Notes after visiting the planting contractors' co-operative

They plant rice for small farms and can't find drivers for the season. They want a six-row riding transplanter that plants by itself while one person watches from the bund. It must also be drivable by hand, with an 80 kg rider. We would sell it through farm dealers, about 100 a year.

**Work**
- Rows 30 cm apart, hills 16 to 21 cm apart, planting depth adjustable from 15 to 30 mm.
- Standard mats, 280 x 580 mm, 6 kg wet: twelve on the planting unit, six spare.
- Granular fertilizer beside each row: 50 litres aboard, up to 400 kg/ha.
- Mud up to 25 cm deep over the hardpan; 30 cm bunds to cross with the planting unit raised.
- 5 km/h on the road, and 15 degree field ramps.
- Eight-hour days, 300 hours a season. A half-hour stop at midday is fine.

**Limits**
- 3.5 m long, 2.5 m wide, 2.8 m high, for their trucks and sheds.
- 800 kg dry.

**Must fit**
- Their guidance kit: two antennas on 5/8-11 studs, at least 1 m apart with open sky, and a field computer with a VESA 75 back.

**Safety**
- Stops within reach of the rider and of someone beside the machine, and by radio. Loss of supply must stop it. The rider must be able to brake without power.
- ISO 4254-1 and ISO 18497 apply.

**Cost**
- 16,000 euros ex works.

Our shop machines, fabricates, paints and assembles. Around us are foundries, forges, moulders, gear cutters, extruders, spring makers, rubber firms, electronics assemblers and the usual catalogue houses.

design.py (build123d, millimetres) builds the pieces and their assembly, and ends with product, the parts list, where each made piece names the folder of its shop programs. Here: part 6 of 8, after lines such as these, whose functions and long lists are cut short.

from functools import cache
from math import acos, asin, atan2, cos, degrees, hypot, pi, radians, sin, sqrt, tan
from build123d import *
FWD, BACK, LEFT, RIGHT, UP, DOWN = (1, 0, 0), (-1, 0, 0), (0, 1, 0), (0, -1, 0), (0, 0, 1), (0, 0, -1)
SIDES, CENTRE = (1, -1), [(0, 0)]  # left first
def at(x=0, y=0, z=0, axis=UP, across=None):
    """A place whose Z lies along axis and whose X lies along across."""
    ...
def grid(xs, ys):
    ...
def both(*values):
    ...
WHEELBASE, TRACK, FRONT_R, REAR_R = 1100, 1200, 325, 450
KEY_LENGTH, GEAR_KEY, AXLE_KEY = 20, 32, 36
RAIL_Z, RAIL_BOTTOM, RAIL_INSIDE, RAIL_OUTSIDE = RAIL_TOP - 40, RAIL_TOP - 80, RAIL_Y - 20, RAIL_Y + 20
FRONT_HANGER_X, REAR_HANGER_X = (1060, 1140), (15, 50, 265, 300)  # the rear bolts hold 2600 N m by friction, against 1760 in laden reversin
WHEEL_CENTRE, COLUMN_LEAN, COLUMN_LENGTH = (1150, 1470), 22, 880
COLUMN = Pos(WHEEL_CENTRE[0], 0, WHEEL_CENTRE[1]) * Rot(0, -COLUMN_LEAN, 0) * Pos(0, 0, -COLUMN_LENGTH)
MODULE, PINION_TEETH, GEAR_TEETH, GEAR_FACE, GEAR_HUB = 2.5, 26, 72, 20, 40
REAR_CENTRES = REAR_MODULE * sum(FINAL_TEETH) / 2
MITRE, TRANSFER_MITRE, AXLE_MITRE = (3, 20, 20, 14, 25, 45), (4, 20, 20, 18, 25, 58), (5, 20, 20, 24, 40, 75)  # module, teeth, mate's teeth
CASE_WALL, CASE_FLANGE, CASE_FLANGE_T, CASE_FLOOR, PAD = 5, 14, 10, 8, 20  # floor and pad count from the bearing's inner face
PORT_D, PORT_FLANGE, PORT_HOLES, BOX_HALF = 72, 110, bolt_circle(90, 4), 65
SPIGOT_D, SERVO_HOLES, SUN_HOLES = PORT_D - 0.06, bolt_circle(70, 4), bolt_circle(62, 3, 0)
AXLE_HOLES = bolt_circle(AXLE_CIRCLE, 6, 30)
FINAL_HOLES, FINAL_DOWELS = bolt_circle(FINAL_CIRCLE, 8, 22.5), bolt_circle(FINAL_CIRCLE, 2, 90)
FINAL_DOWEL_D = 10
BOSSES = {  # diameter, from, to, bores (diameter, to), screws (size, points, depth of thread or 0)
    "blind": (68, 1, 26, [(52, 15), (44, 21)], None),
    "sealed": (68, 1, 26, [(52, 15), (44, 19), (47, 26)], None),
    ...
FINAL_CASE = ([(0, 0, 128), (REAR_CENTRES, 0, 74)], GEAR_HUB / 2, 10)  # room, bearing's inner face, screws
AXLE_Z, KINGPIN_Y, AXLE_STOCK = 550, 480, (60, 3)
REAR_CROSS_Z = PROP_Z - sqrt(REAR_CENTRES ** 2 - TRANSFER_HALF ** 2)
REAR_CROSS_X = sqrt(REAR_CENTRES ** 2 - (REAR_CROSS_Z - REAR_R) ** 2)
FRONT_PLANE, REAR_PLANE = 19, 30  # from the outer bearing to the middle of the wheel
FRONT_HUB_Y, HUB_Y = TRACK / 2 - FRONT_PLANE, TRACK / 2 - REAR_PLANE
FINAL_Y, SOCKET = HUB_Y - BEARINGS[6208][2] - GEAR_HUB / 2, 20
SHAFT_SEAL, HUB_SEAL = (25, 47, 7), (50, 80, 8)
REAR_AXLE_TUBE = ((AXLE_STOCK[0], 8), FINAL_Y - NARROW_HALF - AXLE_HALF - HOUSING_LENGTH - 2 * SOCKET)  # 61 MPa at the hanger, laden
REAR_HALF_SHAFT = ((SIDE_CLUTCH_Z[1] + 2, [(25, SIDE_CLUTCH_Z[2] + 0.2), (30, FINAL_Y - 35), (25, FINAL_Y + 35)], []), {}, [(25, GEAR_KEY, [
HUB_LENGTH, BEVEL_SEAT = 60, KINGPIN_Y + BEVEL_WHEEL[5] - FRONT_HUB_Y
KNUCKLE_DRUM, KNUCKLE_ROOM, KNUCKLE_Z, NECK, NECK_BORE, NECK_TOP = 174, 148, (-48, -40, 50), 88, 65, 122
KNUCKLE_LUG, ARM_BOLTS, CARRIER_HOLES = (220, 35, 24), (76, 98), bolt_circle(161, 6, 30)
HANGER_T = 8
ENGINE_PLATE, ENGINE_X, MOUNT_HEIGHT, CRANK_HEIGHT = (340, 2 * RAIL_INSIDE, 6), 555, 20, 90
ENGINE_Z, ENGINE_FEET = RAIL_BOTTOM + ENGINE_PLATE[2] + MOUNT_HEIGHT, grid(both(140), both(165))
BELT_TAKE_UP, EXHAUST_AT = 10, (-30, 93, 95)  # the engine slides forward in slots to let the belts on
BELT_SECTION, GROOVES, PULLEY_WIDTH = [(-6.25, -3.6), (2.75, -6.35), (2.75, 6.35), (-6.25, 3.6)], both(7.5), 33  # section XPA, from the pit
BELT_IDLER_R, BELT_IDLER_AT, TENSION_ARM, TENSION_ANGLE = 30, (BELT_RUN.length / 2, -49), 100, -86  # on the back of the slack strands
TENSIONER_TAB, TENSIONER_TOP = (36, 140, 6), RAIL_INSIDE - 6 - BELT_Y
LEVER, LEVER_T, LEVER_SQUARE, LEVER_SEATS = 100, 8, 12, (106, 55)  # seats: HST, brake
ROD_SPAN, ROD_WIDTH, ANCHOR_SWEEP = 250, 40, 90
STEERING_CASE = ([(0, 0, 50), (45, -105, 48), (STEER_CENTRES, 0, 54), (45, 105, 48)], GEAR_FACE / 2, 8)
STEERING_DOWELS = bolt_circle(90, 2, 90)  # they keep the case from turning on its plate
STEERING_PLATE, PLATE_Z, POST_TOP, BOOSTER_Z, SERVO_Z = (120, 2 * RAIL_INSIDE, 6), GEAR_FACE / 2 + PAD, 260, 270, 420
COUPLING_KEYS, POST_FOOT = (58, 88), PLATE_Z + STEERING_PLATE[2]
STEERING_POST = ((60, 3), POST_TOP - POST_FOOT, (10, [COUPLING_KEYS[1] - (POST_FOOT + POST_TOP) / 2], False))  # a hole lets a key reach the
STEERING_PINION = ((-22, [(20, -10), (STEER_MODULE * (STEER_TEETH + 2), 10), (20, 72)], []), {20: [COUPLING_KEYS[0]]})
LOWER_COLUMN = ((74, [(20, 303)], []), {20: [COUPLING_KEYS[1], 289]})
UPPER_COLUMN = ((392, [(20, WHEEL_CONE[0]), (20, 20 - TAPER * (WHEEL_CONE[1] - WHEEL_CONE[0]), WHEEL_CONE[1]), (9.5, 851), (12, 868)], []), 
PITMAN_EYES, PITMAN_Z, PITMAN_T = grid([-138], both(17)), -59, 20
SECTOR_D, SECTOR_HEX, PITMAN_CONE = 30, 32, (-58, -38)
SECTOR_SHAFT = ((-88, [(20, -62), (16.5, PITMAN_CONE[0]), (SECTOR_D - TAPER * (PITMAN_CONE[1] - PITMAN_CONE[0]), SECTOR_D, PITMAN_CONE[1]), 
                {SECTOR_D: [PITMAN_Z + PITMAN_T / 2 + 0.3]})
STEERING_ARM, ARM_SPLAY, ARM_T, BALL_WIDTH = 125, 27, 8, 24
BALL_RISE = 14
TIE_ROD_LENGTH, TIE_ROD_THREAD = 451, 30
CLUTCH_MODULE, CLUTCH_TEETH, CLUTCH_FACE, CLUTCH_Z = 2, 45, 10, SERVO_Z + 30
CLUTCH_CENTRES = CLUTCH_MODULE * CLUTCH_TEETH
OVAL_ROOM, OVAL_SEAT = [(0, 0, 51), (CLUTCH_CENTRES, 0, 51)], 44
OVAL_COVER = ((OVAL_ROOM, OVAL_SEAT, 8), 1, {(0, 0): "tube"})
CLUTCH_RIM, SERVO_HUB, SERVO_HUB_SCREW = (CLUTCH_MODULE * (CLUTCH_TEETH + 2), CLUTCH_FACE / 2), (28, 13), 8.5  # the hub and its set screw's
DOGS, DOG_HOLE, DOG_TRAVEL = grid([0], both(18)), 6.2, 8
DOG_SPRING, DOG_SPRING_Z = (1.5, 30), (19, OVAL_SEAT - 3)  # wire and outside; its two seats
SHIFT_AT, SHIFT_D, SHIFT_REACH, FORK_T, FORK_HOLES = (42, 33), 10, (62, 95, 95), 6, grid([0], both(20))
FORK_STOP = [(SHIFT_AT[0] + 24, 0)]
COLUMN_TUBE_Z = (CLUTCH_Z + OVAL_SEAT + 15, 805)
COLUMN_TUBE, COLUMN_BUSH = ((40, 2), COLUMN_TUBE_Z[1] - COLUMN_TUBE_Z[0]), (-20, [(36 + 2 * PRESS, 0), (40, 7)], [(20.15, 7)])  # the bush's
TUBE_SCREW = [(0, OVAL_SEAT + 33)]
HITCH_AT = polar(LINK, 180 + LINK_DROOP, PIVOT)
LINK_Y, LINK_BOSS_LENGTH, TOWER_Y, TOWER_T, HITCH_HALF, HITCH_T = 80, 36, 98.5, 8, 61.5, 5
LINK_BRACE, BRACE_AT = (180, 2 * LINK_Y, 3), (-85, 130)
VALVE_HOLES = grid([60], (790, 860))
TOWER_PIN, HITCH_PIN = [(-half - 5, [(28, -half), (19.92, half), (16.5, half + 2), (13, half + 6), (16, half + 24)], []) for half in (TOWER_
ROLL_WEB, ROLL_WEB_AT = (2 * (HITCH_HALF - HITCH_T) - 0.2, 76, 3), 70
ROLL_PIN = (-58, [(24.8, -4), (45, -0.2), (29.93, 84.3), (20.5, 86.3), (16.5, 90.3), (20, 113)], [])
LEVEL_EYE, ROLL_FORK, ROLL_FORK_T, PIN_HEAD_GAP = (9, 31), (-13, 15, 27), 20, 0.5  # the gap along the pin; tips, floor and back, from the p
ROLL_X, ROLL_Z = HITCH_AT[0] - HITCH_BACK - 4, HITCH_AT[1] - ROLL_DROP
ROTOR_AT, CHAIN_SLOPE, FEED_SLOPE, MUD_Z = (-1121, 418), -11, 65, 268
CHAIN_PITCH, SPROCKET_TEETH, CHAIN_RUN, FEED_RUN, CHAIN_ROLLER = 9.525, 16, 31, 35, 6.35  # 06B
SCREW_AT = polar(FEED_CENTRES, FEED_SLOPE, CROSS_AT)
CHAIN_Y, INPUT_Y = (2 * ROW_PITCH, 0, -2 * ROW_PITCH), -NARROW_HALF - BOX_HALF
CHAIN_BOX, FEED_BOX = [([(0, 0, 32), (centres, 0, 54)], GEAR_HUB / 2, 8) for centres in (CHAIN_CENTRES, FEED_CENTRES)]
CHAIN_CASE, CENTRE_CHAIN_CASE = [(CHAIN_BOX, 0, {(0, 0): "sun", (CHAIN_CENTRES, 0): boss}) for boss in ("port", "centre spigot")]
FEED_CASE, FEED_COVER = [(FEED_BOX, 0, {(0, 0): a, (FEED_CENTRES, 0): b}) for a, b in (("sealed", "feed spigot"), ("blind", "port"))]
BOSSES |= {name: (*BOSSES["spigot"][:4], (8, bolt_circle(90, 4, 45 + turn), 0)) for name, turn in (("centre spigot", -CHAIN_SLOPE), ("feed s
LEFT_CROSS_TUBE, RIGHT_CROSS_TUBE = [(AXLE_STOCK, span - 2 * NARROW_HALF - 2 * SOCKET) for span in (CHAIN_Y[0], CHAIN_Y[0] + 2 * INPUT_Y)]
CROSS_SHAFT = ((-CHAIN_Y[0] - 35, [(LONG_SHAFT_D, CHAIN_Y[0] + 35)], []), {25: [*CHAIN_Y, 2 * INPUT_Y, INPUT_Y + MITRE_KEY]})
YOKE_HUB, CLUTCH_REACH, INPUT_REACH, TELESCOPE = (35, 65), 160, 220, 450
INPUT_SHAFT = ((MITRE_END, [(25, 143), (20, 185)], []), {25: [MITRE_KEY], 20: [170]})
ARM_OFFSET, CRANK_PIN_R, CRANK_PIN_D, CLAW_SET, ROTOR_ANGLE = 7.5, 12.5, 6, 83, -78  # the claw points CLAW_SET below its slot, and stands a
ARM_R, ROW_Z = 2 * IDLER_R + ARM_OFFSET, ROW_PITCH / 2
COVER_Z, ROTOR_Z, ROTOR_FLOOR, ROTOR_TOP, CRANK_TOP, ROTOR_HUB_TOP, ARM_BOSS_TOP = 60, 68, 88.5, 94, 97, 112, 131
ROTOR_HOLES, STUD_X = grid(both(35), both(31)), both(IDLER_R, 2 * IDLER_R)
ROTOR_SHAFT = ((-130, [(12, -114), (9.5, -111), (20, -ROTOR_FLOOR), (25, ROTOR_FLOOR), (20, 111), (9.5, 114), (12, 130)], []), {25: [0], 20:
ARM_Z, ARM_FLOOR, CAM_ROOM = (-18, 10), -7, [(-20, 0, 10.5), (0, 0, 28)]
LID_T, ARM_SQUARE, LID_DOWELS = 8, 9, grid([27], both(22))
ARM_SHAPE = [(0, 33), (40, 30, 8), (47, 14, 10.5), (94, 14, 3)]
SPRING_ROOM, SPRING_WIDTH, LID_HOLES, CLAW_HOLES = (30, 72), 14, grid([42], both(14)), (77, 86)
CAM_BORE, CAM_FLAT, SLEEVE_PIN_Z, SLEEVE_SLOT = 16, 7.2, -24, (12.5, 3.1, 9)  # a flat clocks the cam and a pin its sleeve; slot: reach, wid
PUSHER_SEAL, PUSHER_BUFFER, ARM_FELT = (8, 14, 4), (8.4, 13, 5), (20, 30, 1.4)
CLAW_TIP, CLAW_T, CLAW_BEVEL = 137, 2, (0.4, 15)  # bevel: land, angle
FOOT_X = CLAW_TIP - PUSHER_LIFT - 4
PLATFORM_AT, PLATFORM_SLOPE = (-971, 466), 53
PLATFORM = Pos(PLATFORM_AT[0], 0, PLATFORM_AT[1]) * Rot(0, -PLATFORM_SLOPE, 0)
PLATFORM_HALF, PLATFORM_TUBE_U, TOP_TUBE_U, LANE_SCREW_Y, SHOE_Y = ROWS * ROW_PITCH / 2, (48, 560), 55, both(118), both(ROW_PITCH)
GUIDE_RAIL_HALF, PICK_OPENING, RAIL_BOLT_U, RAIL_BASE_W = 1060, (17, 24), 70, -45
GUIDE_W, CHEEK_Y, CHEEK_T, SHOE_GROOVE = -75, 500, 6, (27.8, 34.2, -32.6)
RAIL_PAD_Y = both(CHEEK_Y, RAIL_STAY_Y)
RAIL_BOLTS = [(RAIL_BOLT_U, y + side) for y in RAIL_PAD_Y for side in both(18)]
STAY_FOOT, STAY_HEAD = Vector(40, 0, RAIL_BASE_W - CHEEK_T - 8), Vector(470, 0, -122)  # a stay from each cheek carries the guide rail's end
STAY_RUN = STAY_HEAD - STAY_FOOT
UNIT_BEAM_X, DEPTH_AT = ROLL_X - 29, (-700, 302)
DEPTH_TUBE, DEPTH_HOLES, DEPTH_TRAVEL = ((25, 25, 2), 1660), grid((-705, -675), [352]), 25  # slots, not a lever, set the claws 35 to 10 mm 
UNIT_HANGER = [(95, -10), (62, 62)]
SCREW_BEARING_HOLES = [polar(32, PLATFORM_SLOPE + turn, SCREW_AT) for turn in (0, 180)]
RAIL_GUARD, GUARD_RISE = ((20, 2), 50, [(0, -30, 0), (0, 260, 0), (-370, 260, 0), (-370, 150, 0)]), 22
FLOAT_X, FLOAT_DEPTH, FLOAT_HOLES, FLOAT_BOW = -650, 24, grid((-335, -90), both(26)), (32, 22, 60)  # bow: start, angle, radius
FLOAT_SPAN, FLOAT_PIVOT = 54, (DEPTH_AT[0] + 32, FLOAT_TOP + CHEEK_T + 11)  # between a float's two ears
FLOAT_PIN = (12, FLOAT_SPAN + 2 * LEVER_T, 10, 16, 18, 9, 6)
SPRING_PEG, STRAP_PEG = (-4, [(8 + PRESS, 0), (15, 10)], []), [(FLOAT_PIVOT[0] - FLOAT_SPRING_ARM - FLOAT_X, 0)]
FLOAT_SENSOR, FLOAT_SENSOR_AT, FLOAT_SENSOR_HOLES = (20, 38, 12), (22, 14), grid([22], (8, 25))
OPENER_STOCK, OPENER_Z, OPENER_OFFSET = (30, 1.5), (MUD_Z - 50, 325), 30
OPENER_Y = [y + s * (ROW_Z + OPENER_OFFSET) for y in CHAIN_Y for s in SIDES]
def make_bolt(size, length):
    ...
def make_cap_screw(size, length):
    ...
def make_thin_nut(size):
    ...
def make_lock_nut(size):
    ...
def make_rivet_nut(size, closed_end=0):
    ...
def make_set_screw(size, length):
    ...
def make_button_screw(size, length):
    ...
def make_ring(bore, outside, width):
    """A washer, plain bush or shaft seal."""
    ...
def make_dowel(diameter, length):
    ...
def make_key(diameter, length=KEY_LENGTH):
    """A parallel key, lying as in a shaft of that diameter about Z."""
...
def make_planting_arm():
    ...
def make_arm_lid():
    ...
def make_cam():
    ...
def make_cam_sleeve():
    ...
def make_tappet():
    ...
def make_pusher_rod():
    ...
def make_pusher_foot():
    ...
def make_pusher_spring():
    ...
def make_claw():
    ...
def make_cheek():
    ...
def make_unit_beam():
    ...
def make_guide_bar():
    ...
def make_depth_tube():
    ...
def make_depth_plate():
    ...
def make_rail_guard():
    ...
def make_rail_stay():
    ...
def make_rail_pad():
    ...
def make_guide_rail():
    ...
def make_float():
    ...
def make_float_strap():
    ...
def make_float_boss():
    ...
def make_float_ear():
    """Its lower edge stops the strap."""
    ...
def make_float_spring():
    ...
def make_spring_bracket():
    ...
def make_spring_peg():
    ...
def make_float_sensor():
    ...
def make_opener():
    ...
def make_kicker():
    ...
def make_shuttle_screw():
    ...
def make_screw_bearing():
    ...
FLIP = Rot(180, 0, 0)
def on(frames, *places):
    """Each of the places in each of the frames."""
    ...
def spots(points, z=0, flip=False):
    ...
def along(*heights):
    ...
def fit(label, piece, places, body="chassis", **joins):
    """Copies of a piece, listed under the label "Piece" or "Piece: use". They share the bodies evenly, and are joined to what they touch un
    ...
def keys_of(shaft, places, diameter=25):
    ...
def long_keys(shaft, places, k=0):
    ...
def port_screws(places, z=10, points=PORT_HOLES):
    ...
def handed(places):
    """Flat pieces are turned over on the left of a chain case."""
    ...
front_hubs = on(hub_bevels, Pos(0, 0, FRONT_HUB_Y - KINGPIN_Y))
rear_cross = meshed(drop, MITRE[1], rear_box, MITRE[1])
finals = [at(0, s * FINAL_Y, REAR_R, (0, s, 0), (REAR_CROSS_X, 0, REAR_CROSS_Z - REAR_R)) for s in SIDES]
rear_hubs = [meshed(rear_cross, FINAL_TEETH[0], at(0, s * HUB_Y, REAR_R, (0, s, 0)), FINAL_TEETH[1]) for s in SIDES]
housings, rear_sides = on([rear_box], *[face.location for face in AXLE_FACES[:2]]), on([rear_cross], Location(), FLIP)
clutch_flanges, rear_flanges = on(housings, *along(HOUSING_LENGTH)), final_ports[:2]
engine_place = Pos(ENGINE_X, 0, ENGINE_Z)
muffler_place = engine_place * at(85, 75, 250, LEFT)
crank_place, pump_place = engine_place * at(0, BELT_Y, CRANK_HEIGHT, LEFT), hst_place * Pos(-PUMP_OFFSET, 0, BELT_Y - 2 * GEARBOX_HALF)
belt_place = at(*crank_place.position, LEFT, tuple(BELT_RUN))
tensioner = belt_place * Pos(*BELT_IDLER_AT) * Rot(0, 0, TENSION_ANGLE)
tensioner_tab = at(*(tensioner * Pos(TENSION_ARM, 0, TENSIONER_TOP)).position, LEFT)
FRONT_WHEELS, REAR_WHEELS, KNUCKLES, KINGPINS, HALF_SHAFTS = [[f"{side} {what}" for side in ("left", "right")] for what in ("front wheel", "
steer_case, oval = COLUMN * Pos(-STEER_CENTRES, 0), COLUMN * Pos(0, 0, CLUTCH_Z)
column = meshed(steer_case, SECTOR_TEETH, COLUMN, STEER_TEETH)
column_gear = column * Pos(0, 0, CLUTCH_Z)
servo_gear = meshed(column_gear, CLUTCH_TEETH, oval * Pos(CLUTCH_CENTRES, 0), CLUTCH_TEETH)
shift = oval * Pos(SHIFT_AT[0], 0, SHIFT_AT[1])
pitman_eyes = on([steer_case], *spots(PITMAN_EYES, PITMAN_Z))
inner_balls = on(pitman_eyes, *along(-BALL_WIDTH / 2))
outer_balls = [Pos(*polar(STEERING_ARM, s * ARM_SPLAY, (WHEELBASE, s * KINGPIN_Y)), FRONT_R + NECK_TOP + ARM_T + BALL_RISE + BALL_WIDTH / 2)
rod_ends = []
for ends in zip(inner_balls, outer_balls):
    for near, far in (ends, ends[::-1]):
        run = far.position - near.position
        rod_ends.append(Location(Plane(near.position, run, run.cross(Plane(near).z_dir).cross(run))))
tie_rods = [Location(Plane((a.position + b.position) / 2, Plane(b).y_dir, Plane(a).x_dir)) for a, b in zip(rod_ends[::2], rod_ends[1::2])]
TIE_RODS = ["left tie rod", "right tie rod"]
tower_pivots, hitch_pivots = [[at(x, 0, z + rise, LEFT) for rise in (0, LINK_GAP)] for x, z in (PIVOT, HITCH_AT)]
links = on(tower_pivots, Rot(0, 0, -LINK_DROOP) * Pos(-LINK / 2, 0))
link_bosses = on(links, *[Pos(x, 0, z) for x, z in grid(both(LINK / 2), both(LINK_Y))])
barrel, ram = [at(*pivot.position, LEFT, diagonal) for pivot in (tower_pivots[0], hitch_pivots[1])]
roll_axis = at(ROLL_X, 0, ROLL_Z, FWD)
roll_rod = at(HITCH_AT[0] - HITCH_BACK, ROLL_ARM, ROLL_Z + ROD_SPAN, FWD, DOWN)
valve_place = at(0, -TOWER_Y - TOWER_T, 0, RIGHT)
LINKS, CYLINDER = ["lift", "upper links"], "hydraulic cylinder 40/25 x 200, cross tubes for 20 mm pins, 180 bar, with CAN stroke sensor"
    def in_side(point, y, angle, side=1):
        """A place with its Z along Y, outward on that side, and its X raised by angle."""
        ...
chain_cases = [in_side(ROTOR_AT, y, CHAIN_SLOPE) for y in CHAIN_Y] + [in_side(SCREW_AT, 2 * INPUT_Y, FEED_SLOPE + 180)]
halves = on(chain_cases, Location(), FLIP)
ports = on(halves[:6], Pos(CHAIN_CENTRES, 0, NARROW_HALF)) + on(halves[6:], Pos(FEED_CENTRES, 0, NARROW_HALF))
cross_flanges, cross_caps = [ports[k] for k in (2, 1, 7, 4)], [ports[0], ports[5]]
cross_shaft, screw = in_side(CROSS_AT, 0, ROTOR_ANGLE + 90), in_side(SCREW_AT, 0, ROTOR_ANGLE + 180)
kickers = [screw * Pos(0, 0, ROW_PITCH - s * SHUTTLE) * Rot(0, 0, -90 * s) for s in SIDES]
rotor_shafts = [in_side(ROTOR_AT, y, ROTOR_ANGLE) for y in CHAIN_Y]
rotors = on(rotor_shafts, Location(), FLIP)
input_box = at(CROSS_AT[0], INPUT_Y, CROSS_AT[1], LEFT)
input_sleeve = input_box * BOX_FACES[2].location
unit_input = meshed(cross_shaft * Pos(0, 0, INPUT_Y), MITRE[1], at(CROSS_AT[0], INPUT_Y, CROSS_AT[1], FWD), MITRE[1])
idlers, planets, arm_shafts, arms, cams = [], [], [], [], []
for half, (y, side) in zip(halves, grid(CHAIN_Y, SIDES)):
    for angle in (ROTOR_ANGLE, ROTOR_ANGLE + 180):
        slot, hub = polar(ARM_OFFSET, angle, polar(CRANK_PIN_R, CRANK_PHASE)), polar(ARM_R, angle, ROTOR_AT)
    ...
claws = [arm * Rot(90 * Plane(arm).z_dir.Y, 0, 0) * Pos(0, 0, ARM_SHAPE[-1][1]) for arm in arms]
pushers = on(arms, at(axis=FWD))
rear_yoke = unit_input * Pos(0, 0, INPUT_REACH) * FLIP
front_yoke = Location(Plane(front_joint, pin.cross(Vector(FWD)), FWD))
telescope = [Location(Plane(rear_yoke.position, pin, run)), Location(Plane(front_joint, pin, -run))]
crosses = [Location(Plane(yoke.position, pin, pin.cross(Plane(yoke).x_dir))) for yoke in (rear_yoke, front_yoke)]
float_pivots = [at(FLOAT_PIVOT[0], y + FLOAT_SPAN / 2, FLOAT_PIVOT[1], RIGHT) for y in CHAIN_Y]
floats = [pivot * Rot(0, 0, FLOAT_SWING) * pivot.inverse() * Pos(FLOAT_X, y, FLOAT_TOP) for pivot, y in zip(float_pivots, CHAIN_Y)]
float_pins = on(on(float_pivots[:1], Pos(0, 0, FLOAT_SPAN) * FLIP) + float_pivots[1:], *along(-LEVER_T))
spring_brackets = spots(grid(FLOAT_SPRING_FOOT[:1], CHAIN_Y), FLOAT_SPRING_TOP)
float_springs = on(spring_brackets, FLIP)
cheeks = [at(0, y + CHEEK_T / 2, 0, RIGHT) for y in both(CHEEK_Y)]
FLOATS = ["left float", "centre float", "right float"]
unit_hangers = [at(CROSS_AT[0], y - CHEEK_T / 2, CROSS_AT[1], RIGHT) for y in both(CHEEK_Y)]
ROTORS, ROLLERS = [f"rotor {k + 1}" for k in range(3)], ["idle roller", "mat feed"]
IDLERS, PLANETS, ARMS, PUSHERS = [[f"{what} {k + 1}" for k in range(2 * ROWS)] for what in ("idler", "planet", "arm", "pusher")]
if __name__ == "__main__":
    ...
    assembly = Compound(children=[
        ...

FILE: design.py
        *fit("Rear half shaft", make_rear_half_shaft(), rear_sides, HALF_SHAFTS),  # Rear half shaft
        *fit("Gear key: half shaft", make_key(25, GEAR_KEY), long_keys(REAR_HALF_SHAFT, rear_sides), HALF_SHAFTS),  # Gear key
        *fit("Axle mitre: rear", make_bevel_gear(*AXLE_MITRE), [rear_cross], "rear axle", press="Rear cross shaft"),  # Axle mitre
        *fit("Final pinion", make_final_pinion(), on(rear_sides, *along(FINAL_Y)), HALF_SHAFTS, press="Rear half shaft"),  # Final pinion
        *fit("Rear axle tube", make_rear_axle_tube(), on(clutch_flanges, *along(SOCKET + REAR_AXLE_TUBE[1] / 2))),  # Rear axle tube
        *fit("Final flange", make_final_flange(), rear_flanges, weld="Rear axle tube"),  # Final flange
        *fit("Clutch flange", make_clutch_flange(), clutch_flanges, weld="Rear axle tube"),  # Clutch flange
        *fit("Screw M8x100", make_cap_screw(8, 100), port_screws(clutch_flanges, points=AXLE_HOLES)),  # Screw M8x100
        *fit("Rear hanger", make_rear_hanger(), [at(REAR_CROSS_X, y, REAR_CROSS_Z, RIGHT) for y in (RAIL_OUTSIDE + HANGER_T, -RAIL_OUTSIDE)], weld="Rear axle tube"),  # Rear hanger
        *fit("Bearing 6205 outer: rear axle", make_outer_ring(6205), on(rear_flanges, *along(-20)), press="Final flange"),  # Bearing 6205 outer
        *fit("Bearing 6205 inner: rear axle", make_inner_ring(6205), on(rear_flanges, *along(-20)), HALF_SHAFTS, press="Rear half shaft"),  # Bearing 6205 inner
        *fit("Bolt M10x30: final", make_bolt(10, 30), port_screws(rear_flanges, points=FINAL_HOLES)),  # Bolt M10x30
        *fit("Dowel 10x30: final", make_dowel(FINAL_DOWEL_D, 30), on(rear_flanges, *spots(FINAL_DOWELS, -PAD)), press="Final case inner"),  # Dowel 10x30
        *fit("Final case inner", make_final_case_inner(), on(finals, FLIP)),  # Final case inner
        *fit("Final case outer", make_final_case_outer(), finals),  # Final case outer
        *fit("Screw M6x20: final", make_cap_screw(6, 20), on(finals, *spots(case_screws(FINAL_CASE), CASE_FLANGE_T))),  # Screw M6x20
        *fit("Dowel 5x16: final", make_dowel(5, 16), on(finals, *spots(case_dowels(FINAL_CASE), -8)), press="Final case inner"),  # Dowel 5x16
        *fit("Bearing 6205 outer: rear pinion", make_outer_ring(6205), on(finals, Pos(REAR_CENTRES, 0, GEAR_HUB / 2)), press="Final case outer"),  # Bearing 6205 outer
        *fit("Bearing 6205 inner: rear pinion", make_inner_ring(6205), on(finals, Pos(REAR_CENTRES, 0, GEAR_HUB / 2)), HALF_SHAFTS, press="Rear half shaft"),  # Bearing 6205 inner
        *fit("Rear stub", make_rear_stub(), rear_hubs, REAR_WHEELS),  # Rear stub
        *fit("Final gear", make_final_gear(), on(rear_hubs, *along(FINAL_Y - HUB_Y)), REAR_WHEELS),  # Final gear
        *fit("Bearing 6208 outer: rear hub", make_outer_ring(6208), on(rear_hubs, Pos(0, 0, -58) * FLIP, Pos(0, 0, -18)), press="Final case inner + Final case outer"),  # Bearing 6208 outer
        *fit("Bearing 6208 inner: rear hub", make_inner_ring(6208), on(rear_hubs, Pos(0, 0, -58) * FLIP, Pos(0, 0, -18)), REAR_WHEELS, press="Rear stub"),  # Bearing 6208 inner
        *fit("Hub seal: rear", make_ring(*HUB_SEAL), on(rear_hubs, *along(6)), press="Final case outer"),  # Hub seal
        *fit("Wheel hub", make_wheel_hub(), front_hubs, FRONT_WHEELS),  # Wheel hub
        *fit("Rear hub", make_rear_hub(), rear_hubs, REAR_WHEELS),  # Rear hub
        *fit("Washer M20: wheel", make_ring(21, 37, 3), on(front_hubs + rear_hubs, *along(HUB_LENGTH)), FRONT_WHEELS + REAR_WHEELS),  # Washer M20
        *fit("Lock nut M20: wheel", make_lock_nut(20), on(front_hubs + rear_hubs, *along(HUB_LENGTH + 3)), FRONT_WHEELS + REAR_WHEELS),  # Lock nut M20
        *fit("Front spider", make_front_spider(), on(front_hubs, *along(FRONT_PLANE)), FRONT_WHEELS, weld="Wheel hub + Front rim"),  # Front spider
        *fit("Front rim", make_front_rim(), on(front_hubs, *along(FRONT_PLANE)), FRONT_WHEELS),  # Front rim
        *fit("Front tyre", make_front_tyre(), [at(WHEELBASE, s * TRACK / 2, FRONT_R, (0, s, 0), DOWN) for s in SIDES], FRONT_WHEELS, overmould="Front rim"),  # Front tyre
        *fit("Rear spider", make_rear_spider(), on(rear_hubs, *along(REAR_PLANE)), REAR_WHEELS, weld="Rear hub + Rear rim"),  # Rear spider
        *fit("Rear rim", make_rear_rim(), on(rear_hubs, *along(REAR_PLANE)), REAR_WHEELS),  # Rear rim
        *fit("Rear tyre", make_rear_tyre(), [at(0, s * TRACK / 2, REAR_R, (0, s, 0), DOWN) for s in SIDES], REAR_WHEELS, overmould="Rear rim"),  # Rear tyre
        *fit("Bolt M10x60", make_bolt(10, 60), [at(x, s * (RAIL_OUTSIDE + HANGER_T), RAIL_Z, (0, s, 0)) for s in SIDES for x in FRONT_HANGER_X + REAR_HANGER_X]),  # Bolt M10x60
        *fit("Lock nut M10: hanger", make_lock_nut(10), [at(x, s * RAIL_INSIDE, RAIL_Z, (0, -s, 0)) for s in SIDES for x in FRONT_HANGER_X + REAR_HANGER_X]),  # Lock nut M10
        *fit("Engine plate", make_engine_plate(), [Pos(ENGINE_X, 0, RAIL_BOTTOM)], weld="Rail"),  # Engine plate
        *fit("Engine mount", make_engine_mount(), on([engine_place], *spots(ENGINE_FEET, -MOUNT_HEIGHT))),  # Engine mount
        *fit("Lock nut M8: mount", make_lock_nut(8), on([engine_place], *spots(ENGINE_FEET, RAIL_BOTTOM - ENGINE_Z, True))),  # Lock nut M8
        *fit("Lock nut M8: engine", make_lock_nut(8), on([engine_place], *spots(ENGINE_FEET, 8))),  # Lock nut M8
        *fit("Engine", make_engine(), [engine_place]),  # Engine
        *fit("Radiator", make_radiator(), [engine_place]),  # Radiator
        *fit("Muffler", make_muffler(), [muffler_place]),  # Muffler
        *fit("Tail pipe", make_tail_pipe(), [muffler_place * Pos(EXHAUST_AT)], weld="Muffler"),  # Tail pipe
        *fit("Fuel separator", make_canister(50, 45), [engine_place * at(125, -70, 90, FWD)]),  # Fuel separator
        *fit("Crankshaft", make_keyed_end(25, -122, PULLEY_WIDTH / 2, 0), [crank_place], "engine"),  # Crankshaft
        *fit("Pulley", make_pulley(), [crank_place, pump_place], ["engine", "HST input"], press="Crankshaft + HST input"),  # Pulley
        *fit("V-belt", make_v_belt(), on([belt_place], *along(*GROOVES))),  # V-belt
        *fit("Tensioner tab", make_tensioner_tab(), [tensioner_tab], weld="Rail"),  # Tensioner tab
        *fit("Tensioner", make_tensioner(), [tensioner]),  # Tensioner
        *fit("Belt idler", make_ring(17.06, 2 * BELT_IDLER_R, PULLEY_WIDTH), on([tensioner], *along(-PULLEY_WIDTH / 2)), "belt idler"),  # Belt idler
        *fit("Bolt M10x30: tensioner", make_bolt(10, 30), on([tensioner_tab], *along(TENSIONER_TAB[2]))),  # Bolt M10x30
        *fit("Steering plate", make_steering_plate(), on([COLUMN], *along(PLATE_Z)), weld="Rail + Steering post"),  # Steering plate
        *fit("Steering post", make_steering_post(), on([column * Rot(0, 0, -90)], *along(POST_TOP - STEERING_POST[1] / 2))),  # Steering post
        *fit("Post flange", make_post_flange(), on([COLUMN], *along(POST_TOP)), weld="Steering post"),  # Post flange
        *fit("Steering case top", make_steering_case_top(), [steer_case]),  # Steering case top
        *fit("Steering case bottom", make_steering_case_bottom(), [steer_case * FLIP]),  # Steering case bottom
        *fit("Screw M6x20: steering", make_cap_screw(6, 20), on([steer_case], *spots(case_screws(STEERING_CASE), CASE_FLANGE_T))),  # Screw M6x20
        *fit("Dowel 5x16: steering", make_dowel(5, 16), on([steer_case], *spots(case_dowels(STEERING_CASE), -8)), press="Steering case bottom"),  # Dowel 5x16
        *fit("Dowel 10x30: steering", make_dowel(FINAL_DOWEL_D, 30), on([COLUMN], *spots(STEERING_DOWELS, STEERING_CASE[1] + BOSSES["small mount"][1])), press="Steering case top"),  # Dowel 10x30
        *fit("Screw M8x20: steering", make_cap_screw(8, 20), port_screws([COLUMN], PLATE_Z + STEERING_PLATE[2])),  # Screw M8x20
        *fit("Sector", make_sector(), on([steer_case], *along(-GEAR_FACE / 2)), "steering", press="Sector shaft"),  # Sector
        *fit("Sector shaft", make_sector_shaft(), [steer_case], "steering"),  # Sector shaft
        *fit("Key 8x7: pitman", make_key(25), on(keys_of(SECTOR_SHAFT, [steer_case], SECTOR_D), Pos((SECTOR_D - 25) / 2, 0)), "steering"),  # Key 8x7
        *fit("Bearing 6206 outer", make_outer_ring(6206), on([steer_case, steer_case * FLIP], *along(GEAR_FACE / 2)), press="Steering case top + Steering case bottom"),  # Bearing 6206 outer
        *fit("Bearing 6206 inner", make_inner_ring(6206), on([steer_case, steer_case * FLIP], *along(GEAR_FACE / 2)), "steering", press="Sector shaft"),  # Bearing 6206 inner
        *fit("Sector seal", make_ring(SECTOR_D, 62, 7), on([steer_case * FLIP], *along(30)), press="Steering case bottom"),  # Sector seal
        *fit("Angle sensor", make_plug_sensor(62, 7), on([steer_case], *along(37)), press="Steering case top"),  # Angle sensor
        *fit("Pitman arm", make_pitman_arm(), on([steer_case], *along(PITMAN_Z)), "steering"),  # Pitman arm
        *fit("Washer M20: pitman", make_ring(21, 37, 3), [steer_case * Pos(0, 0, PITMAN_Z) * FLIP], "steering"),  # Washer M20
        *fit("Lock nut M20: pitman", make_lock_nut(20), [steer_case * Pos(0, 0, PITMAN_Z - 3) * FLIP], "steering"),  # Lock nut M20
        *fit("Steering arm", make_steering_arm(), [at(WHEELBASE, s * KINGPIN_Y, FRONT_R + NECK_TOP + ARM_T * (s < 0), (0, 0, s)) for s in SIDES], KNUCKLES),  # Steering arm
        *fit("Screw M8x25: arm", make_cap_screw(8, 25), [Pos(WHEELBASE + x, s * KINGPIN_Y, FRONT_R + NECK_TOP + ARM_T) for s in SIDES for x in ARM_BOLTS], KNUCKLES),  # Screw M8x25

        *fit("Tie rod", make_tie_rod(), tie_rods, TIE_RODS),  # Tie rod
        *fit("Thin nut M12", make_thin_nut(12), on(on(tie_rods, FLIP, Location()), *along(TIE_ROD_LENGTH / 2)), TIE_RODS),  # Thin nut M12
        *fit("Rod end", make_rod_end(), rod_ends, TIE_RODS),  # Rod end
        *fit("Rod end ball", make_rod_end_ball(), [ball for pair in zip(inner_balls, outer_balls) for ball in pair], ["steering", KNUCKLES[0], "steering", KNUCKLES[1]]),  # Rod end ball
        *fit("Screw M12x65", make_cap_screw(12, 65), on(pitman_eyes, Pos(0, 0, -BALL_WIDTH) * FLIP), "steering"),  # Screw M12x65
        *fit("Lock nut M12: pitman", make_lock_nut(12), on(pitman_eyes, *along(PITMAN_T)), "steering"),  # Lock nut M12
        *fit("Ball spacer", make_ball_spacer(), on(outer_balls, Pos(0, 0, -BALL_WIDTH / 2) * FLIP), KNUCKLES),  # Ball spacer
        *fit("Screw M12x65: arm", make_cap_screw(12, 65), on(outer_balls, *along(BALL_WIDTH / 2)), KNUCKLES),  # Screw M12x65
        *fit("Lock nut M12: arm", make_lock_nut(12), on(outer_balls, Pos(0, 0, -BALL_WIDTH / 2 - BALL_RISE - ARM_T) * FLIP), KNUCKLES),  # Lock nut M12
        *fit("Steering pinion", make_steering_pinion(), [column], "column"),  # Steering pinion
        *fit("Bearing 6004 outer: pinion", make_outer_ring(6004), on([COLUMN, COLUMN * FLIP], *along(GEAR_FACE / 2)), press="Steering case top + Steering case bottom"),  # Bearing 6004 outer
        *fit("Bearing 6004 inner: pinion", make_inner_ring(6004), on([COLUMN, COLUMN * FLIP], *along(GEAR_FACE / 2)), "column", press="Steering pinion"),  # Bearing 6004 inner
        *fit("Key 6x6: pinion", make_key(20), keys_of(STEERING_PINION, [column], 20), "column"),  # Key 6x6
        *fit("Shaft coupling", make_shaft_coupling(), [column], "column"),  # Shaft coupling
        *fit("Set screw M4x5: coupling", make_set_screw(4, 5), [column * at(0, -20 / 2 - 5, z, RIGHT) for z in COUPLING_KEYS], "column"),  # Set screw M4x5
        *fit("Lower column", make_lower_column(), [column], "column"),  # Lower column
        *fit("Key 6x6: lower column", make_key(20), keys_of(LOWER_COLUMN, [column], 20), "column"),  # Key 6x6
        *fit("Booster", make_booster(), [COLUMN]),  # Booster
        *fit("Booster rotor", make_keyed_hub(20, 32, BOOSTER_Z + 2, CLUTCH_Z - CLUTCH_FACE / 2), [column], "column", press="Lower column + Upper column"),  # Booster rotor
        *fit("Screw M8x25: booster", make_cap_screw(8, 25), on([COLUMN], *spots(PORT_HOLES, POST_TOP, True))),  # Screw M8x25
        *fit("Oval case", make_oval_case(), [oval * FLIP]),  # Oval case
        *fit("Oval cover", make_oval_cover(), [oval]),  # Oval cover
        *fit("Screw M6x20: oval", make_cap_screw(6, 20), on([oval], *spots(case_screws(OVAL_COVER[0]), CASE_FLANGE_T))),  # Screw M6x20
        *fit("Dowel 5x16: oval", make_dowel(5, 16), on([oval], *spots(case_dowels(OVAL_COVER[0]), -8)), press="Oval case"),  # Dowel 5x16
        *fit("Screw M5x25: servo", make_cap_screw(5, 25), on([COLUMN, COLUMN * Pos(CLUTCH_CENTRES, 0)], *spots(SERVO_HOLES, SERVO_Z + 16))),  # Screw M5x25
        *fit("Servo", make_servo(), [COLUMN * Pos(CLUTCH_CENTRES, 0, SERVO_Z)]),  # Servo
        *fit("Servo output", make_keyed_end(14, -50, 11, 0), [servo_gear], "servo"),  # Servo output
        *fit("Servo gear", make_servo_gear(), [servo_gear], "servo"),  # Servo gear
        *fit("Set screw M4x5: servo gear", make_set_screw(4, 5), [servo_gear * at(0, -14 / 2 - 5, SERVO_HUB_SCREW, RIGHT)], "servo"),  # Set screw M4x5
        *fit("Column gear", make_column_gear(), [column_gear], "loose gear"),  # Column gear
        *fit("Upper column", make_upper_column(), [column], "column"),  # Upper column
        *fit("Key 6x6: upper column", make_key(20), keys_of(UPPER_COLUMN, [column], 20), "column"),  # Key 6x6
        *fit("Dog sleeve", make_dog_sleeve(), [column_gear], "dog clutch"),  # Dog sleeve
        *fit("Dowel 6x16: dog", make_dowel(6, 16), on([column_gear], *spots(DOGS, -1)), "dog clutch", press="Dog sleeve"),  # Dowel 6x16
        *fit("Dog spring", make_dog_spring(), on([column_gear], *along(DOG_SPRING_Z[0])), "column"),  # Dog spring
        *fit("Spring seat", make_ring(21, 34, 3), on([column_gear], *along(DOG_SPRING_Z[1])), "column"),  # Spring seat
        *fit("Shift lever", make_shift_lever(), [shift], "shift lever"),  # Shift lever
        *fit("Shift fork", make_shift_fork(), on([shift], *along(-SHIFT_D / 2 - FORK_T)), "shift lever"),  # Shift fork
        *fit("Screw M4x16: fork", make_cap_screw(4, 16), on([shift], *spots(FORK_HOLES, -SHIFT_D / 2 - FORK_T, True)), "shift lever"),  # Screw M4x16
        *fit("Dowel 10x30: fork stop", make_dowel(10, 30), on([oval], *spots(FORK_STOP, SHIFT_AT[1] - SHIFT_D / 2)), press="Oval cover"),  # Dowel 10x30
        *fit("Friction bush", make_ring(SHIFT_D - 0.7, SHIFT_D + 4, 8), on([shift], *[at(0, s * 49.5, 0, (0, s, 0)) for s in SIDES]), press="Oval cover"),  # Friction bush
        *fit("Bearing 6004 outer: column", make_outer_ring(6004), on([oval], *along(OVAL_SEAT)), press="Oval cover"),  # Bearing 6004 outer
        *fit("Bearing 6004 inner: column", make_inner_ring(6004), on([oval], *along(OVAL_SEAT)), "column", press="Upper column"),  # Bearing 6004 inner
        *fit("Column tube", make_column_tube(), on([COLUMN], *along(sum(COLUMN_TUBE_Z) / 2)), press="Oval cover"),  # Column tube
        *fit("Screw M6x12: column", make_cap_screw(6, 12), [oval * at(-COLUMN_TUBE[0][0] / 2 - 12, *TUBE_SCREW[0], BACK)]),  # Screw M6x12
        *fit("Column bush", make_column_bush(), on([COLUMN], *along(COLUMN_TUBE_Z[1])), press="Column tube"),  # Column bush
        *fit("Column boot", make_column_boot(), [COLUMN], press="Column tube"),  # Column boot
        *fit("Monitor pod", make_monitor_pod(), [COLUMN], press="Column tube"),  # Monitor pod
        *fit("Steering wheel", make_steering_wheel(), on([column], *along(COLUMN_LENGTH)), "column"),  # Steering wheel
        *fit("Washer M12: wheel", make_ring(13, 24, 2.5), on([column], *along(COLUMN_LENGTH - 30)), "column"),  # Washer M12
        *fit("Lock nut M12: wheel", make_lock_nut(12), on([column], *along(COLUMN_LENGTH - 27.5)), "column"),  # Lock nut M12
        *fit("Tower plate", make_tower_plate(), [at(0, y, 0, RIGHT) for y in (TOWER_Y + TOWER_T, -TOWER_Y)], weld="Tower beam + Deck beam: rear"),  # Tower plate
        *fit("Lift link", make_lift_link(), on(links, *[at(0, 0, z, FWD, UP) for z in both(LINK_Y)]), LINKS),  # Lift link
        *fit("Link boss", make_link_boss(), link_bosses, LINKS, weld="Lift link"),  # Link boss
        *fit("Link brace", make_link_brace(), [link * at(x, s * 25, 0, (0, s, 0)) for link, s, x in zip(links, SIDES, BRACE_AT)], LINKS, weld="Lift link"),  # Link brace
        *fit("Link bush", make_ring(20, 23, 30), on(link_bosses, *along(-15)), LINKS, press="Link boss"),  # Link bush
        *fit("Tower pin", make_tower_pin(), tower_pivots),  # Tower pin
        *fit("Hitch pin", make_hitch_pin(), hitch_pivots, "hitch"),  # Hitch pin
        *fit("Washer M16", make_ring(17, 30, 3), on(tower_pivots, *along(TOWER_PIN[1][1][1])) + on(hitch_pivots, *along(HITCH_PIN[1][1][1])), ["chassis", "hitch"]),  # Washer M16
        *fit("Lock nut M16", make_lock_nut(16), on(tower_pivots, *along(TOWER_PIN[1][1][1] + 3)) + on(hitch_pivots, *along(HITCH_PIN[1][1][1] + 3)), ["chassis", "hitch"]),  # Lock nut M16
        *fit("Hitch", make_hitch(), [at(HITCH_AT[0], 0, HITCH_AT[1], FWD)], "hitch"),  # Hitch
        *fit("Roll boss", make_roll_boss(), [roll_axis], "hitch", weld="Hitch"),  # Roll boss
        *fit("Roll web", make_roll_web(), on([roll_axis], *along(ROLL_WEB_AT)), "hitch", weld="Hitch + Roll boss"),  # Roll web
        *fit("Roll bush", make_ring(30, 34, 30), [roll_axis * Pos(0, 0, 30) * FLIP, roll_axis * Pos(0, 0, 54)], "hitch", press="Roll boss"),  # Roll bush
        *fit("Roll ear", make_roll_ear(), [roll_rod * Rot(0, 0, 90) * Pos(0, 0, -LEVER_T)], "hitch", weld="Hitch"),  # Roll ear
        *fit("Roll pin", make_roll_pin(), [roll_axis], "unit roll", weld="Unit beam"),  # Roll pin
        *fit("Washer M20: roll", make_ring(21, 37, 3), on([roll_axis], *along(ROLL_PIN[1][2][1])), "unit roll"),  # Washer M20
        *fit("Lock nut M20: roll", make_lock_nut(20), on([roll_axis], *along(ROLL_PIN[1][2][1] + 3)), "unit roll"),  # Lock nut M20
        *fit("Roll tab", make_roll_tab(), on([roll_rod], at(ROD_SPAN, axis=LEFT, across=UP), at(axis=RIGHT, across=UP)), ["unit roll", "hitch"], weld="Unit beam + Roll ear"),  # Roll tab
        *fit("Levelling case", make_push_rod_case(LEVEL_EYE), [roll_rod], "level case"),  # Levelling case
        *fit("Levelling rod", make_push_rod(LEVEL_EYE), [roll_rod * Pos(ROD_SPAN, 0)], "level rod"),  # Levelling rod
        *fit("Shoulder screw: roll", make_shoulder_screw(), [roll_rod, roll_rod * Pos(ROD_SPAN, 0)], ["hitch", "unit roll"]),  # Shoulder screw
        *fit("Lift cylinder", make_lift_cylinder(), [barrel], "cylinder"),  # Lift cylinder
        *fit("Lift ram", make_lift_ram(), [ram], "ram"),  # Lift ram
        *fit("Lift valve", make_lift_valve(), [valve_place]),  # Lift valve
        *fit("Screw M8x60: valve", make_cap_screw(8, 60), on([valve_place], *spots(VALVE_HOLES, 46))),  # Screw M8x60
        *fit("Clutch output", make_keyed_end(20, YOKE_HUB[0], CLUTCH_REACH - 41, 50), [front_yoke], "prop shaft"),  # Clutch output
        *fit("Cardan yoke", make_yoke(), [rear_yoke, front_yoke], ["unit input", "prop shaft"], press="Input shaft + Clutch output"),  # Cardan yoke
        *fit("Cardan cross", make_cardan_cross(), crosses, ["rear cross", "front cross"]),  # Cardan cross
        *fit("Cardan bar", make_yoke(0, TELESCOPE, 20), telescope[:1], "cardan bar"),  # Cardan bar
        *fit("Cardan tube", make_yoke(34, TELESCOPE, 20.1), telescope[1:], "cardan tube"),  # Cardan tube
        *fit("Bevel box: input", make_bevel_box(), [input_box], "unit roll"),  # Bevel box
        *fit("Screw M8x30: input", make_cap_screw(8, 30), port_screws([input_box, input_box * FLIP], BOX_HALF + 16), "unit roll"),  # Screw M8x30
        *fit("Input sleeve", make_input_sleeve(), [input_sleeve], "unit roll"),  # Input sleeve
        *fit("Input shaft", make_input_shaft(), [unit_input], "unit input"),  # Input shaft
        *fit("Bearing 6205 outer: input", make_outer_ring(6205), on([input_sleeve], *along(-20)), "unit roll", press="Input sleeve"),  # Bearing 6205 outer
        *fit("Bearing 6205 inner: input", make_inner_ring(6205), on([input_sleeve], *along(-20)), "unit input", press="Input shaft"),  # Bearing 6205 inner
        *fit("Bearing 6004 outer: input", make_outer_ring(6004), on([input_sleeve], *along(78)), "unit roll", press="Input sleeve"),  # Bearing 6004 outer
        *fit("Bearing 6004 inner: input", make_inner_ring(6004), on([input_sleeve], *along(78)), "unit input", press="Input shaft"),  # Bearing 6004 inner
        *fit("Key 8x7: input", make_key(25), keys_of(INPUT_SHAFT, [unit_input]), "unit input"),  # Key 8x7
        *fit("Key 6x6: input", make_key(20), keys_of(INPUT_SHAFT, [unit_input], 20), "unit input"),  # Key 6x6
        *fit("Mitre gear: input", make_bevel_gear(*MITRE), [unit_input], "unit input", press="Input shaft"),  # Mitre gear
        *fit("Cross shaft", make_cross_shaft(), [cross_shaft], "planting"),  # Cross shaft
        *fit("Key 8x7: cross", make_key(25), keys_of(CROSS_SHAFT, [cross_shaft]), "planting"),  # Key 8x7
        *fit("Mitre gear: cross", make_bevel_gear(*MITRE), on([cross_shaft], *along(INPUT_Y)), "planting", glue="Cross shaft"),  # Mitre gear
        *fit("Sprocket: cross", make_sprocket(), keys_of(CROSS_SHAFT, [cross_shaft])[:4], "planting", glue="Cross shaft"),  # Sprocket
        *fit("Spacer: cross", make_spacer(), on([ports[3], ports[6]], *along(-PAD)), "planting"),  # Spacer
        *fit("Bearing 6205 outer: box", make_outer_ring(6205), on([ports[3], ports[6]], *along(5)), "unit roll", press="Centre chain case + Feed case"),  # Bearing 6205 outer
        *fit("Bearing 6205 inner: box", make_inner_ring(6205), on([ports[3], ports[6]], *along(5)), "planting", glue="Cross shaft"),  # Bearing 6205 inner
        *fit("Chain case", make_chain_case(), halves[:3] + halves[4:6], "unit roll"),  # Chain case
        *fit("Centre chain case", make_centre_chain_case(), halves[3:4], "unit roll"),  # Centre chain case
        *fit("Feed case", make_feed_case(), halves[6:7], "unit roll"),  # Feed case
        *fit("Feed cover", make_feed_cover(), halves[7:], "unit roll"),  # Feed cover
        *fit("Screw M6x20: chain", make_cap_screw(6, 20), on(halves[:6], *spots(case_layout(*CHAIN_CASE)[2], CASE_FLANGE_T)) + on(halves[6:], *spots(case_layout(*FEED_CASE)[2], CASE_FLANGE_T)), "unit roll"),  # Screw M6x20
        *fit("Dowel 5x16: chain", make_dowel(5, 16), on(chain_cases[:3], *spots(case_dowels(CHAIN_BOX), -8)) + on(chain_cases[3:], *spots(case_dowels(FEED_BOX), -8)), "unit roll", press="Chain case + Feed case"),  # Dowel 5x16
        *fit("Axle flange: cross", make_axle_flange(), cross_flanges, "unit roll", weld="Left cross tube + Right cross tube"),  # Axle flange
        *fit("Left cross tube", make_left_cross_tube(), on(cross_flanges[:1], *along(SOCKET + LEFT_CROSS_TUBE[1] / 2)), "unit roll"),  # Left cross tube
        *fit("Right cross tube", make_right_cross_tube(), on(cross_flanges[2:3], *along(SOCKET + RIGHT_CROSS_TUBE[1] / 2)), "unit roll"),  # Right cross tube
        *fit("Unit hanger", make_unit_hanger(), unit_hangers, "unit roll", weld="Left cross tube + Right cross tube"),  # Unit hanger
        *fit("Box cap: cross", make_box_cap(), cross_caps, "unit roll"),  # Box cap
        *fit("Bearing 6205 outer: cap", make_outer_ring(6205), on(cross_caps, *along(-20)), "unit roll", press="Box cap: cross"),  # Bearing 6205 outer
        *fit("Bearing 6205 inner: cap", make_inner_ring(6205), on(cross_caps, *along(-20)), "planting", glue="Cross shaft"),  # Bearing 6205 inner
        *fit("Screw M8x25: cross", make_cap_screw(8, 25), port_screws(cross_flanges + cross_caps + [input_sleeve]), "unit roll"),  # Screw M8x25
        *fit("Rotor shaft", make_rotor_shaft(), rotor_shafts, ROTORS),  # Rotor shaft
        *fit("Key 8x7: rotor", make_key(25), rotor_shafts, ROTORS),  # Key 8x7
        *fit("Key 6x6: rotor", make_key(20), on(rotors, *along(ROTOR_SHAFT[1][20][0])), ROTORS),  # Key 6x6
        *fit("Sprocket: rotor", make_sprocket(), rotor_shafts, ROTORS, press="Rotor shaft"),  # Sprocket
        *fit("Bearing 6205 outer: rotor", make_outer_ring(6205), on(rotors, *along(GEAR_HUB / 2)), "unit roll", press="Chain case + Centre chain case"),  # Bearing 6205 outer
        *fit("Bearing 6205 inner: rotor", make_inner_ring(6205), on(rotors, *along(GEAR_HUB / 2)), ROTORS, press="Rotor shaft"),  # Bearing 6205 inner
        *fit("Planting chain", make_chain(CHAIN_SLOPE - ROTOR_ANGLE, CHAIN_RUN), chain_cases[:3], "unit roll"),  # Planting chain
        *fit("Feed chain", make_chain(FEED_SLOPE - ROTOR_ANGLE, FEED_RUN), chain_cases[3:], "unit roll"),  # Feed chain
        *fit("Sun gear", make_sun_gear(), halves[:6], "unit roll"),  # Sun gear
        *fit("Screw M4x16: sun", make_cap_screw(4, 16), on(halves[:6], *spots(SUN_HOLES, 52)), "unit roll"),  # Screw M4x16
        *fit("Rotary cover", make_rotary_cover(), on(rotors, *along(COVER_Z)), ROTORS),  # Rotary cover
        *fit("Rotary seal", make_ring(50, 58, 4), on(rotors, *along(COVER_Z)), ROTORS, press="Rotary cover"),  # Rotary seal
        *fit("Gear stud", make_gear_stud(), on(rotors, *spots(grid(STUD_X, [0]))), ROTORS, press="Rotary cover"),  # Gear stud
        *fit("Idler gear", make_idler_gear(), idlers, IDLERS),  # Idler gear
        *fit("Planet gear", make_planet_gear(), planets, PLANETS),  # Planet gear
        *fit("Crank pin", make_dowel(CRANK_PIN_D, 14), on(planets, Pos(-CRANK_PIN_R, 0, -4)), PLANETS, press="Planet gear"),  # Crank pin
        *fit("Rotary case", make_rotary_case(), rotors, ROTORS),  # Rotary case
        *fit("Screw M5x35", make_cap_screw(5, 35), on(rotors, *spots(ROTOR_HOLES, ROTOR_TOP)), ROTORS),  # Screw M5x35
        *fit("Washer M12: rotor", make_ring(13, 24, 2.5), on(rotors, *along(ROTOR_HUB_TOP)), ROTORS),  # Washer M12
        *fit("Lock nut M12: rotor", make_lock_nut(12), on(rotors, *along(ROTOR_HUB_TOP + 2.5)), ROTORS),  # Lock nut M12
        *fit("Bearing 6001 outer", make_outer_ring(6001), on(arms, *along(CRANK_TOP - ROW_Z)), ROTORS, press="Rotary case"),  # Bearing 6001 outer
        *fit("Bearing 6001 inner", make_inner_ring(6001), on(arms, *along(CRANK_TOP - ROW_Z)), ARMS, press="Arm shaft"),  # Bearing 6001 inner
        *fit("Arm shaft", make_arm_shaft(), arm_shafts, ARMS),  # Arm shaft
        *fit("Cam sleeve", make_cam_sleeve(), cams, ROTORS, press="Rotary case"),  # Cam sleeve
        *fit("Dowel 3x6", make_dowel(3, 6), on(cams, at(6.4, 0, SLEEVE_PIN_Z, FWD)), ROTORS, press="Cam sleeve"),  # Dowel 3x6
        *fit("Cam", make_cam(), handed(cams), ROTORS),  # Cam
        *fit("Arm felt", make_ring(*ARM_FELT), on(cams, *along(ARM_BOSS_TOP - ROW_Z)), ROTORS),  # Arm felt
        *fit("Planting arm", make_planting_arm(), arms, ARMS),  # Planting arm
        *fit("Arm lid", make_arm_lid(), on(handed(on(arms, *along(ARM_Z[1] + LID_T / 2))), *along(-LID_T / 2)), ARMS, press="Arm shaft"),  # Arm lid
        *fit("Lock nut M8: arm", make_lock_nut(8), on(arms, *along(ARM_Z[1] + LID_T)), ARMS),  # Lock nut M8
        *fit("Screw M4x16: arm", make_cap_screw(4, 16), on(arms, *spots(LID_HOLES, ARM_Z[1] + LID_T)), ARMS),  # Screw M4x16
        *fit("Dowel 5x16: arm", make_dowel(5, 16), on(arms, *spots(LID_DOWELS, ARM_Z[1] - 9)), ARMS, press="Planting arm"),  # Dowel 5x16
        *fit("Claw", make_claw(), claws, ARMS),  # Claw
        *fit("Screw M4x10: claw", make_cap_screw(4, 10), on(claws, *spots(grid(CLAW_HOLES, [0]), CLAW_T)), ARMS),  # Screw M4x10
        *fit("Set screw M4x5", make_set_screw(4, 5), on(claws, *spots(grid(CLAW_HOLES, [0]), -2 * ARM_SHAPE[-1][1], True)), ARMS),  # Set screw M4x5
        *fit("Pusher seal", make_ring(*PUSHER_SEAL), on(pushers, *along(ARM_SHAPE[-1][0] - PUSHER_SEAL[2])), ARMS, press="Planting arm"),  # Pusher seal
        *fit("Pusher rod", make_pusher_rod(), pushers, PUSHERS, press="Tappet + Pusher foot"),  # Pusher rod
        *fit("Tappet", make_tappet(), arms, PUSHERS),  # Tappet
        *fit("Pusher buffer", make_ring(*PUSHER_BUFFER), on(pushers, *along(SPRING_ROOM[1] - PUSHER_BUFFER[2])), ARMS, glue="Planting arm"),  # Pusher buffer
        *fit("Pusher foot", make_pusher_foot(), on(claws, at(FOOT_X, 0, -ARM_SHAPE[-1][1], FWD, UP)), PUSHERS),  # Pusher foot
        *fit("Pusher spring", make_pusher_spring(), on(pushers, *along(SPRING_ROOM[0] + 0.5)), PUSHERS),  # Pusher spring
        *fit("Shuttle screw", make_shuttle_screw(), [screw], "shuttle screw"),  # Shuttle screw
        *fit("Key 8x7: screw", make_key(25), on([screw], *along(2 * INPUT_Y)), "shuttle screw"),  # Key 8x7
        *fit("Sprocket: screw", make_sprocket(), on([screw], *along(2 * INPUT_Y)), "shuttle screw", press="Shuttle screw"),  # Sprocket
        *fit("Key 6x6: kicker", make_key(20), on(kickers, *along(0.5)), "shuttle screw"),  # Key 6x6
        *fit("Kicker", make_kicker(), on(kickers, *along(-KEY_LENGTH / 2)), "shuttle screw", press="Shuttle screw"),  # Kicker
        *fit("Bearing 6205 outer: screw", make_outer_ring(6205), on(halves[6:], *along(GEAR_HUB / 2)), "unit roll", press="Feed case + Feed cover"),  # Bearing 6205 outer
        *fit("Bearing 6205 inner: screw", make_inner_ring(6205), on(halves[6:], *along(GEAR_HUB / 2)), "shuttle screw", press="Shuttle screw"),  # Bearing 6205 inner
        *fit("Shaft seal: screw", make_ring(*SHAFT_SEAL), on(halves[6:7], *along(39)), "unit roll", press="Feed case"),  # Shaft seal
        *fit("Screw bearing", make_screw_bearing(), [in_side(SCREW_AT, CHEEK_Y + CHEEK_T / 2, PLATFORM_SLOPE)], "unit roll"),  # Screw bearing
        *fit("Screw M6x20: bearing", make_cap_screw(6, 20), [at(x, CHEEK_Y + CHEEK_T / 2 + 8, z, LEFT) for x, z in SCREW_BEARING_HOLES], "unit roll"),  # Screw M6x20
        *fit("Cheek", make_cheek(), cheeks, "unit roll", weld="Unit beam + Guide bar + Rail pad"),  # Cheek
        *fit("Unit beam", make_unit_beam(), [at(UNIT_BEAM_X, 0, ROLL_Z, LEFT)], "unit roll"),  # Unit beam
        *fit("Guide bar", make_guide_bar(), [PLATFORM * at(PLATFORM_TUBE_U[1], 0, GUIDE_W, LEFT)], "unit roll"),  # Guide bar
        *fit("Depth tube", make_depth_tube(), [at(DEPTH_AT[0], 0, DEPTH_AT[1], LEFT)], "unit roll", weld="Opener + Rail guard + Depth plate + Float ear"),  # Depth tube
        *fit("Depth plate", make_depth_plate(), on(cheeks, *along(-CHEEK_T)), "unit roll"),  # Depth plate
        *fit("Screw M8x25: depth", make_cap_screw(8, 25), on(cheeks, *spots(DEPTH_HOLES, -CHEEK_T, True)), "unit roll"),  # Screw M8x25
        *fit("Lock nut M8: depth", make_lock_nut(8), on(cheeks, *spots(DEPTH_HOLES, CHEEK_T)), "unit roll"),  # Lock nut M8
        *fit("Rail guard", make_rail_guard(), [Pos(DEPTH_AT[0], s * DEPTH_TUBE[1] / 2, DEPTH_AT[1] - 0.5) * Rot(0, GUARD_RISE, 0) * Rot(90 - 90 * s, 0, 0) for s in SIDES], "unit roll"),  # Rail guard
        *fit("Opener", make_opener(), [Pos(DEPTH_AT[0] + 27.5, y, OPENER_Z[0]) for y in OPENER_Y], "unit roll"),  # Opener
        *fit("Float strap", make_float_strap(), floats, FLOATS),  # Float strap
        *fit("Float", make_float(), on(floats, *along(-FLOAT_DEPTH / 2)), FLOATS),  # Float
        *fit("Sealed rivet nut", make_rivet_nut(5, 4), on(floats, *spots(FLOAT_HOLES)), FLOATS, crimp="Float"),  # Sealed rivet nut
        *fit("Button screw M5x16: float", make_button_screw(5, 16), on(floats, *spots(FLOAT_HOLES, CHEEK_T)), FLOATS),  # Button screw M5x16
        *fit("Float boss", make_float_boss(), float_pivots, FLOATS, weld="Float strap"),  # Float boss
        *fit("Float ear", make_float_ear(), on(float_pivots, *along(-LEVER_T, FLOAT_SPAN)), "unit roll"),  # Float ear
        *fit("Float pin", make_shoulder_screw(FLOAT_PIN), float_pins, "unit roll"),  # Float pin
        *fit("Lock nut M10: float", make_lock_nut(10), on(float_pins, FLIP), "unit roll"),  # Lock nut M10

        *fit("Spring bracket", make_spring_bracket(), spring_brackets, "unit roll", weld="Depth tube"),  # Spring bracket
        *fit("Spring peg: upper", make_spring_peg(), float_springs, "unit roll", press="Spring bracket"),  # Spring peg
        *fit("Spring peg: lower", make_spring_peg(), on(floats, *spots(STRAP_PEG, CHEEK_T)), FLOATS, press="Float strap"),  # Spring peg
        *fit("Float spring", make_float_spring(), float_springs, "unit roll"),  # Float spring
        *fit("Float sensor", make_float_sensor(), float_pivots[1:2], "unit roll"),  # Float sensor
        *fit("Screw M4x16: float", make_cap_screw(4, 16), on(float_pivots[1:2], *spots(FLOAT_SENSOR_HOLES, -LEVER_T, True)), "unit roll"),  # Screw M4x16
        *fit("Bolt M10x30", make_bolt(10, 30), on(unit_hangers, *spots(UNIT_HANGER, HANGER_T)), "unit roll"),  # Bolt M10x30
        *fit("Lock nut M10: unit", make_lock_nut(10), on(unit_hangers, *spots(UNIT_HANGER, -CHEEK_T, True)), "unit roll"),  # Lock nut M10
        *fit("Rail pad", make_rail_pad(), on([PLATFORM], *spots(grid([0], RAIL_PAD_Y[:2]), RAIL_BASE_W - CHEEK_T)), "unit roll"),  # Rail pad
        *fit("Rail pad: outer", make_rail_pad(), on([PLATFORM], *spots(grid([0], RAIL_PAD_Y[2:]), RAIL_BASE_W - CHEEK_T)), "unit roll"),  # Rail pad
        *fit("Rail stay", make_rail_stay(), [PLATFORM * at(*STAY_FOOT, (0, s, 0), tuple(STAY_RUN)) for s in SIDES], "unit roll", weld="Rail pad: outer + Cheek"),  # Rail stay
        *fit("Guide rail", make_guide_rail(), [PLATFORM], "unit roll"),  # Guide rail
        *fit("Screw M6x12: rail", make_cap_screw(6, 12), on([PLATFORM], *spots(RAIL_BOLTS, RAIL_BASE_W + 5)), "unit roll"),  # Screw M6x12
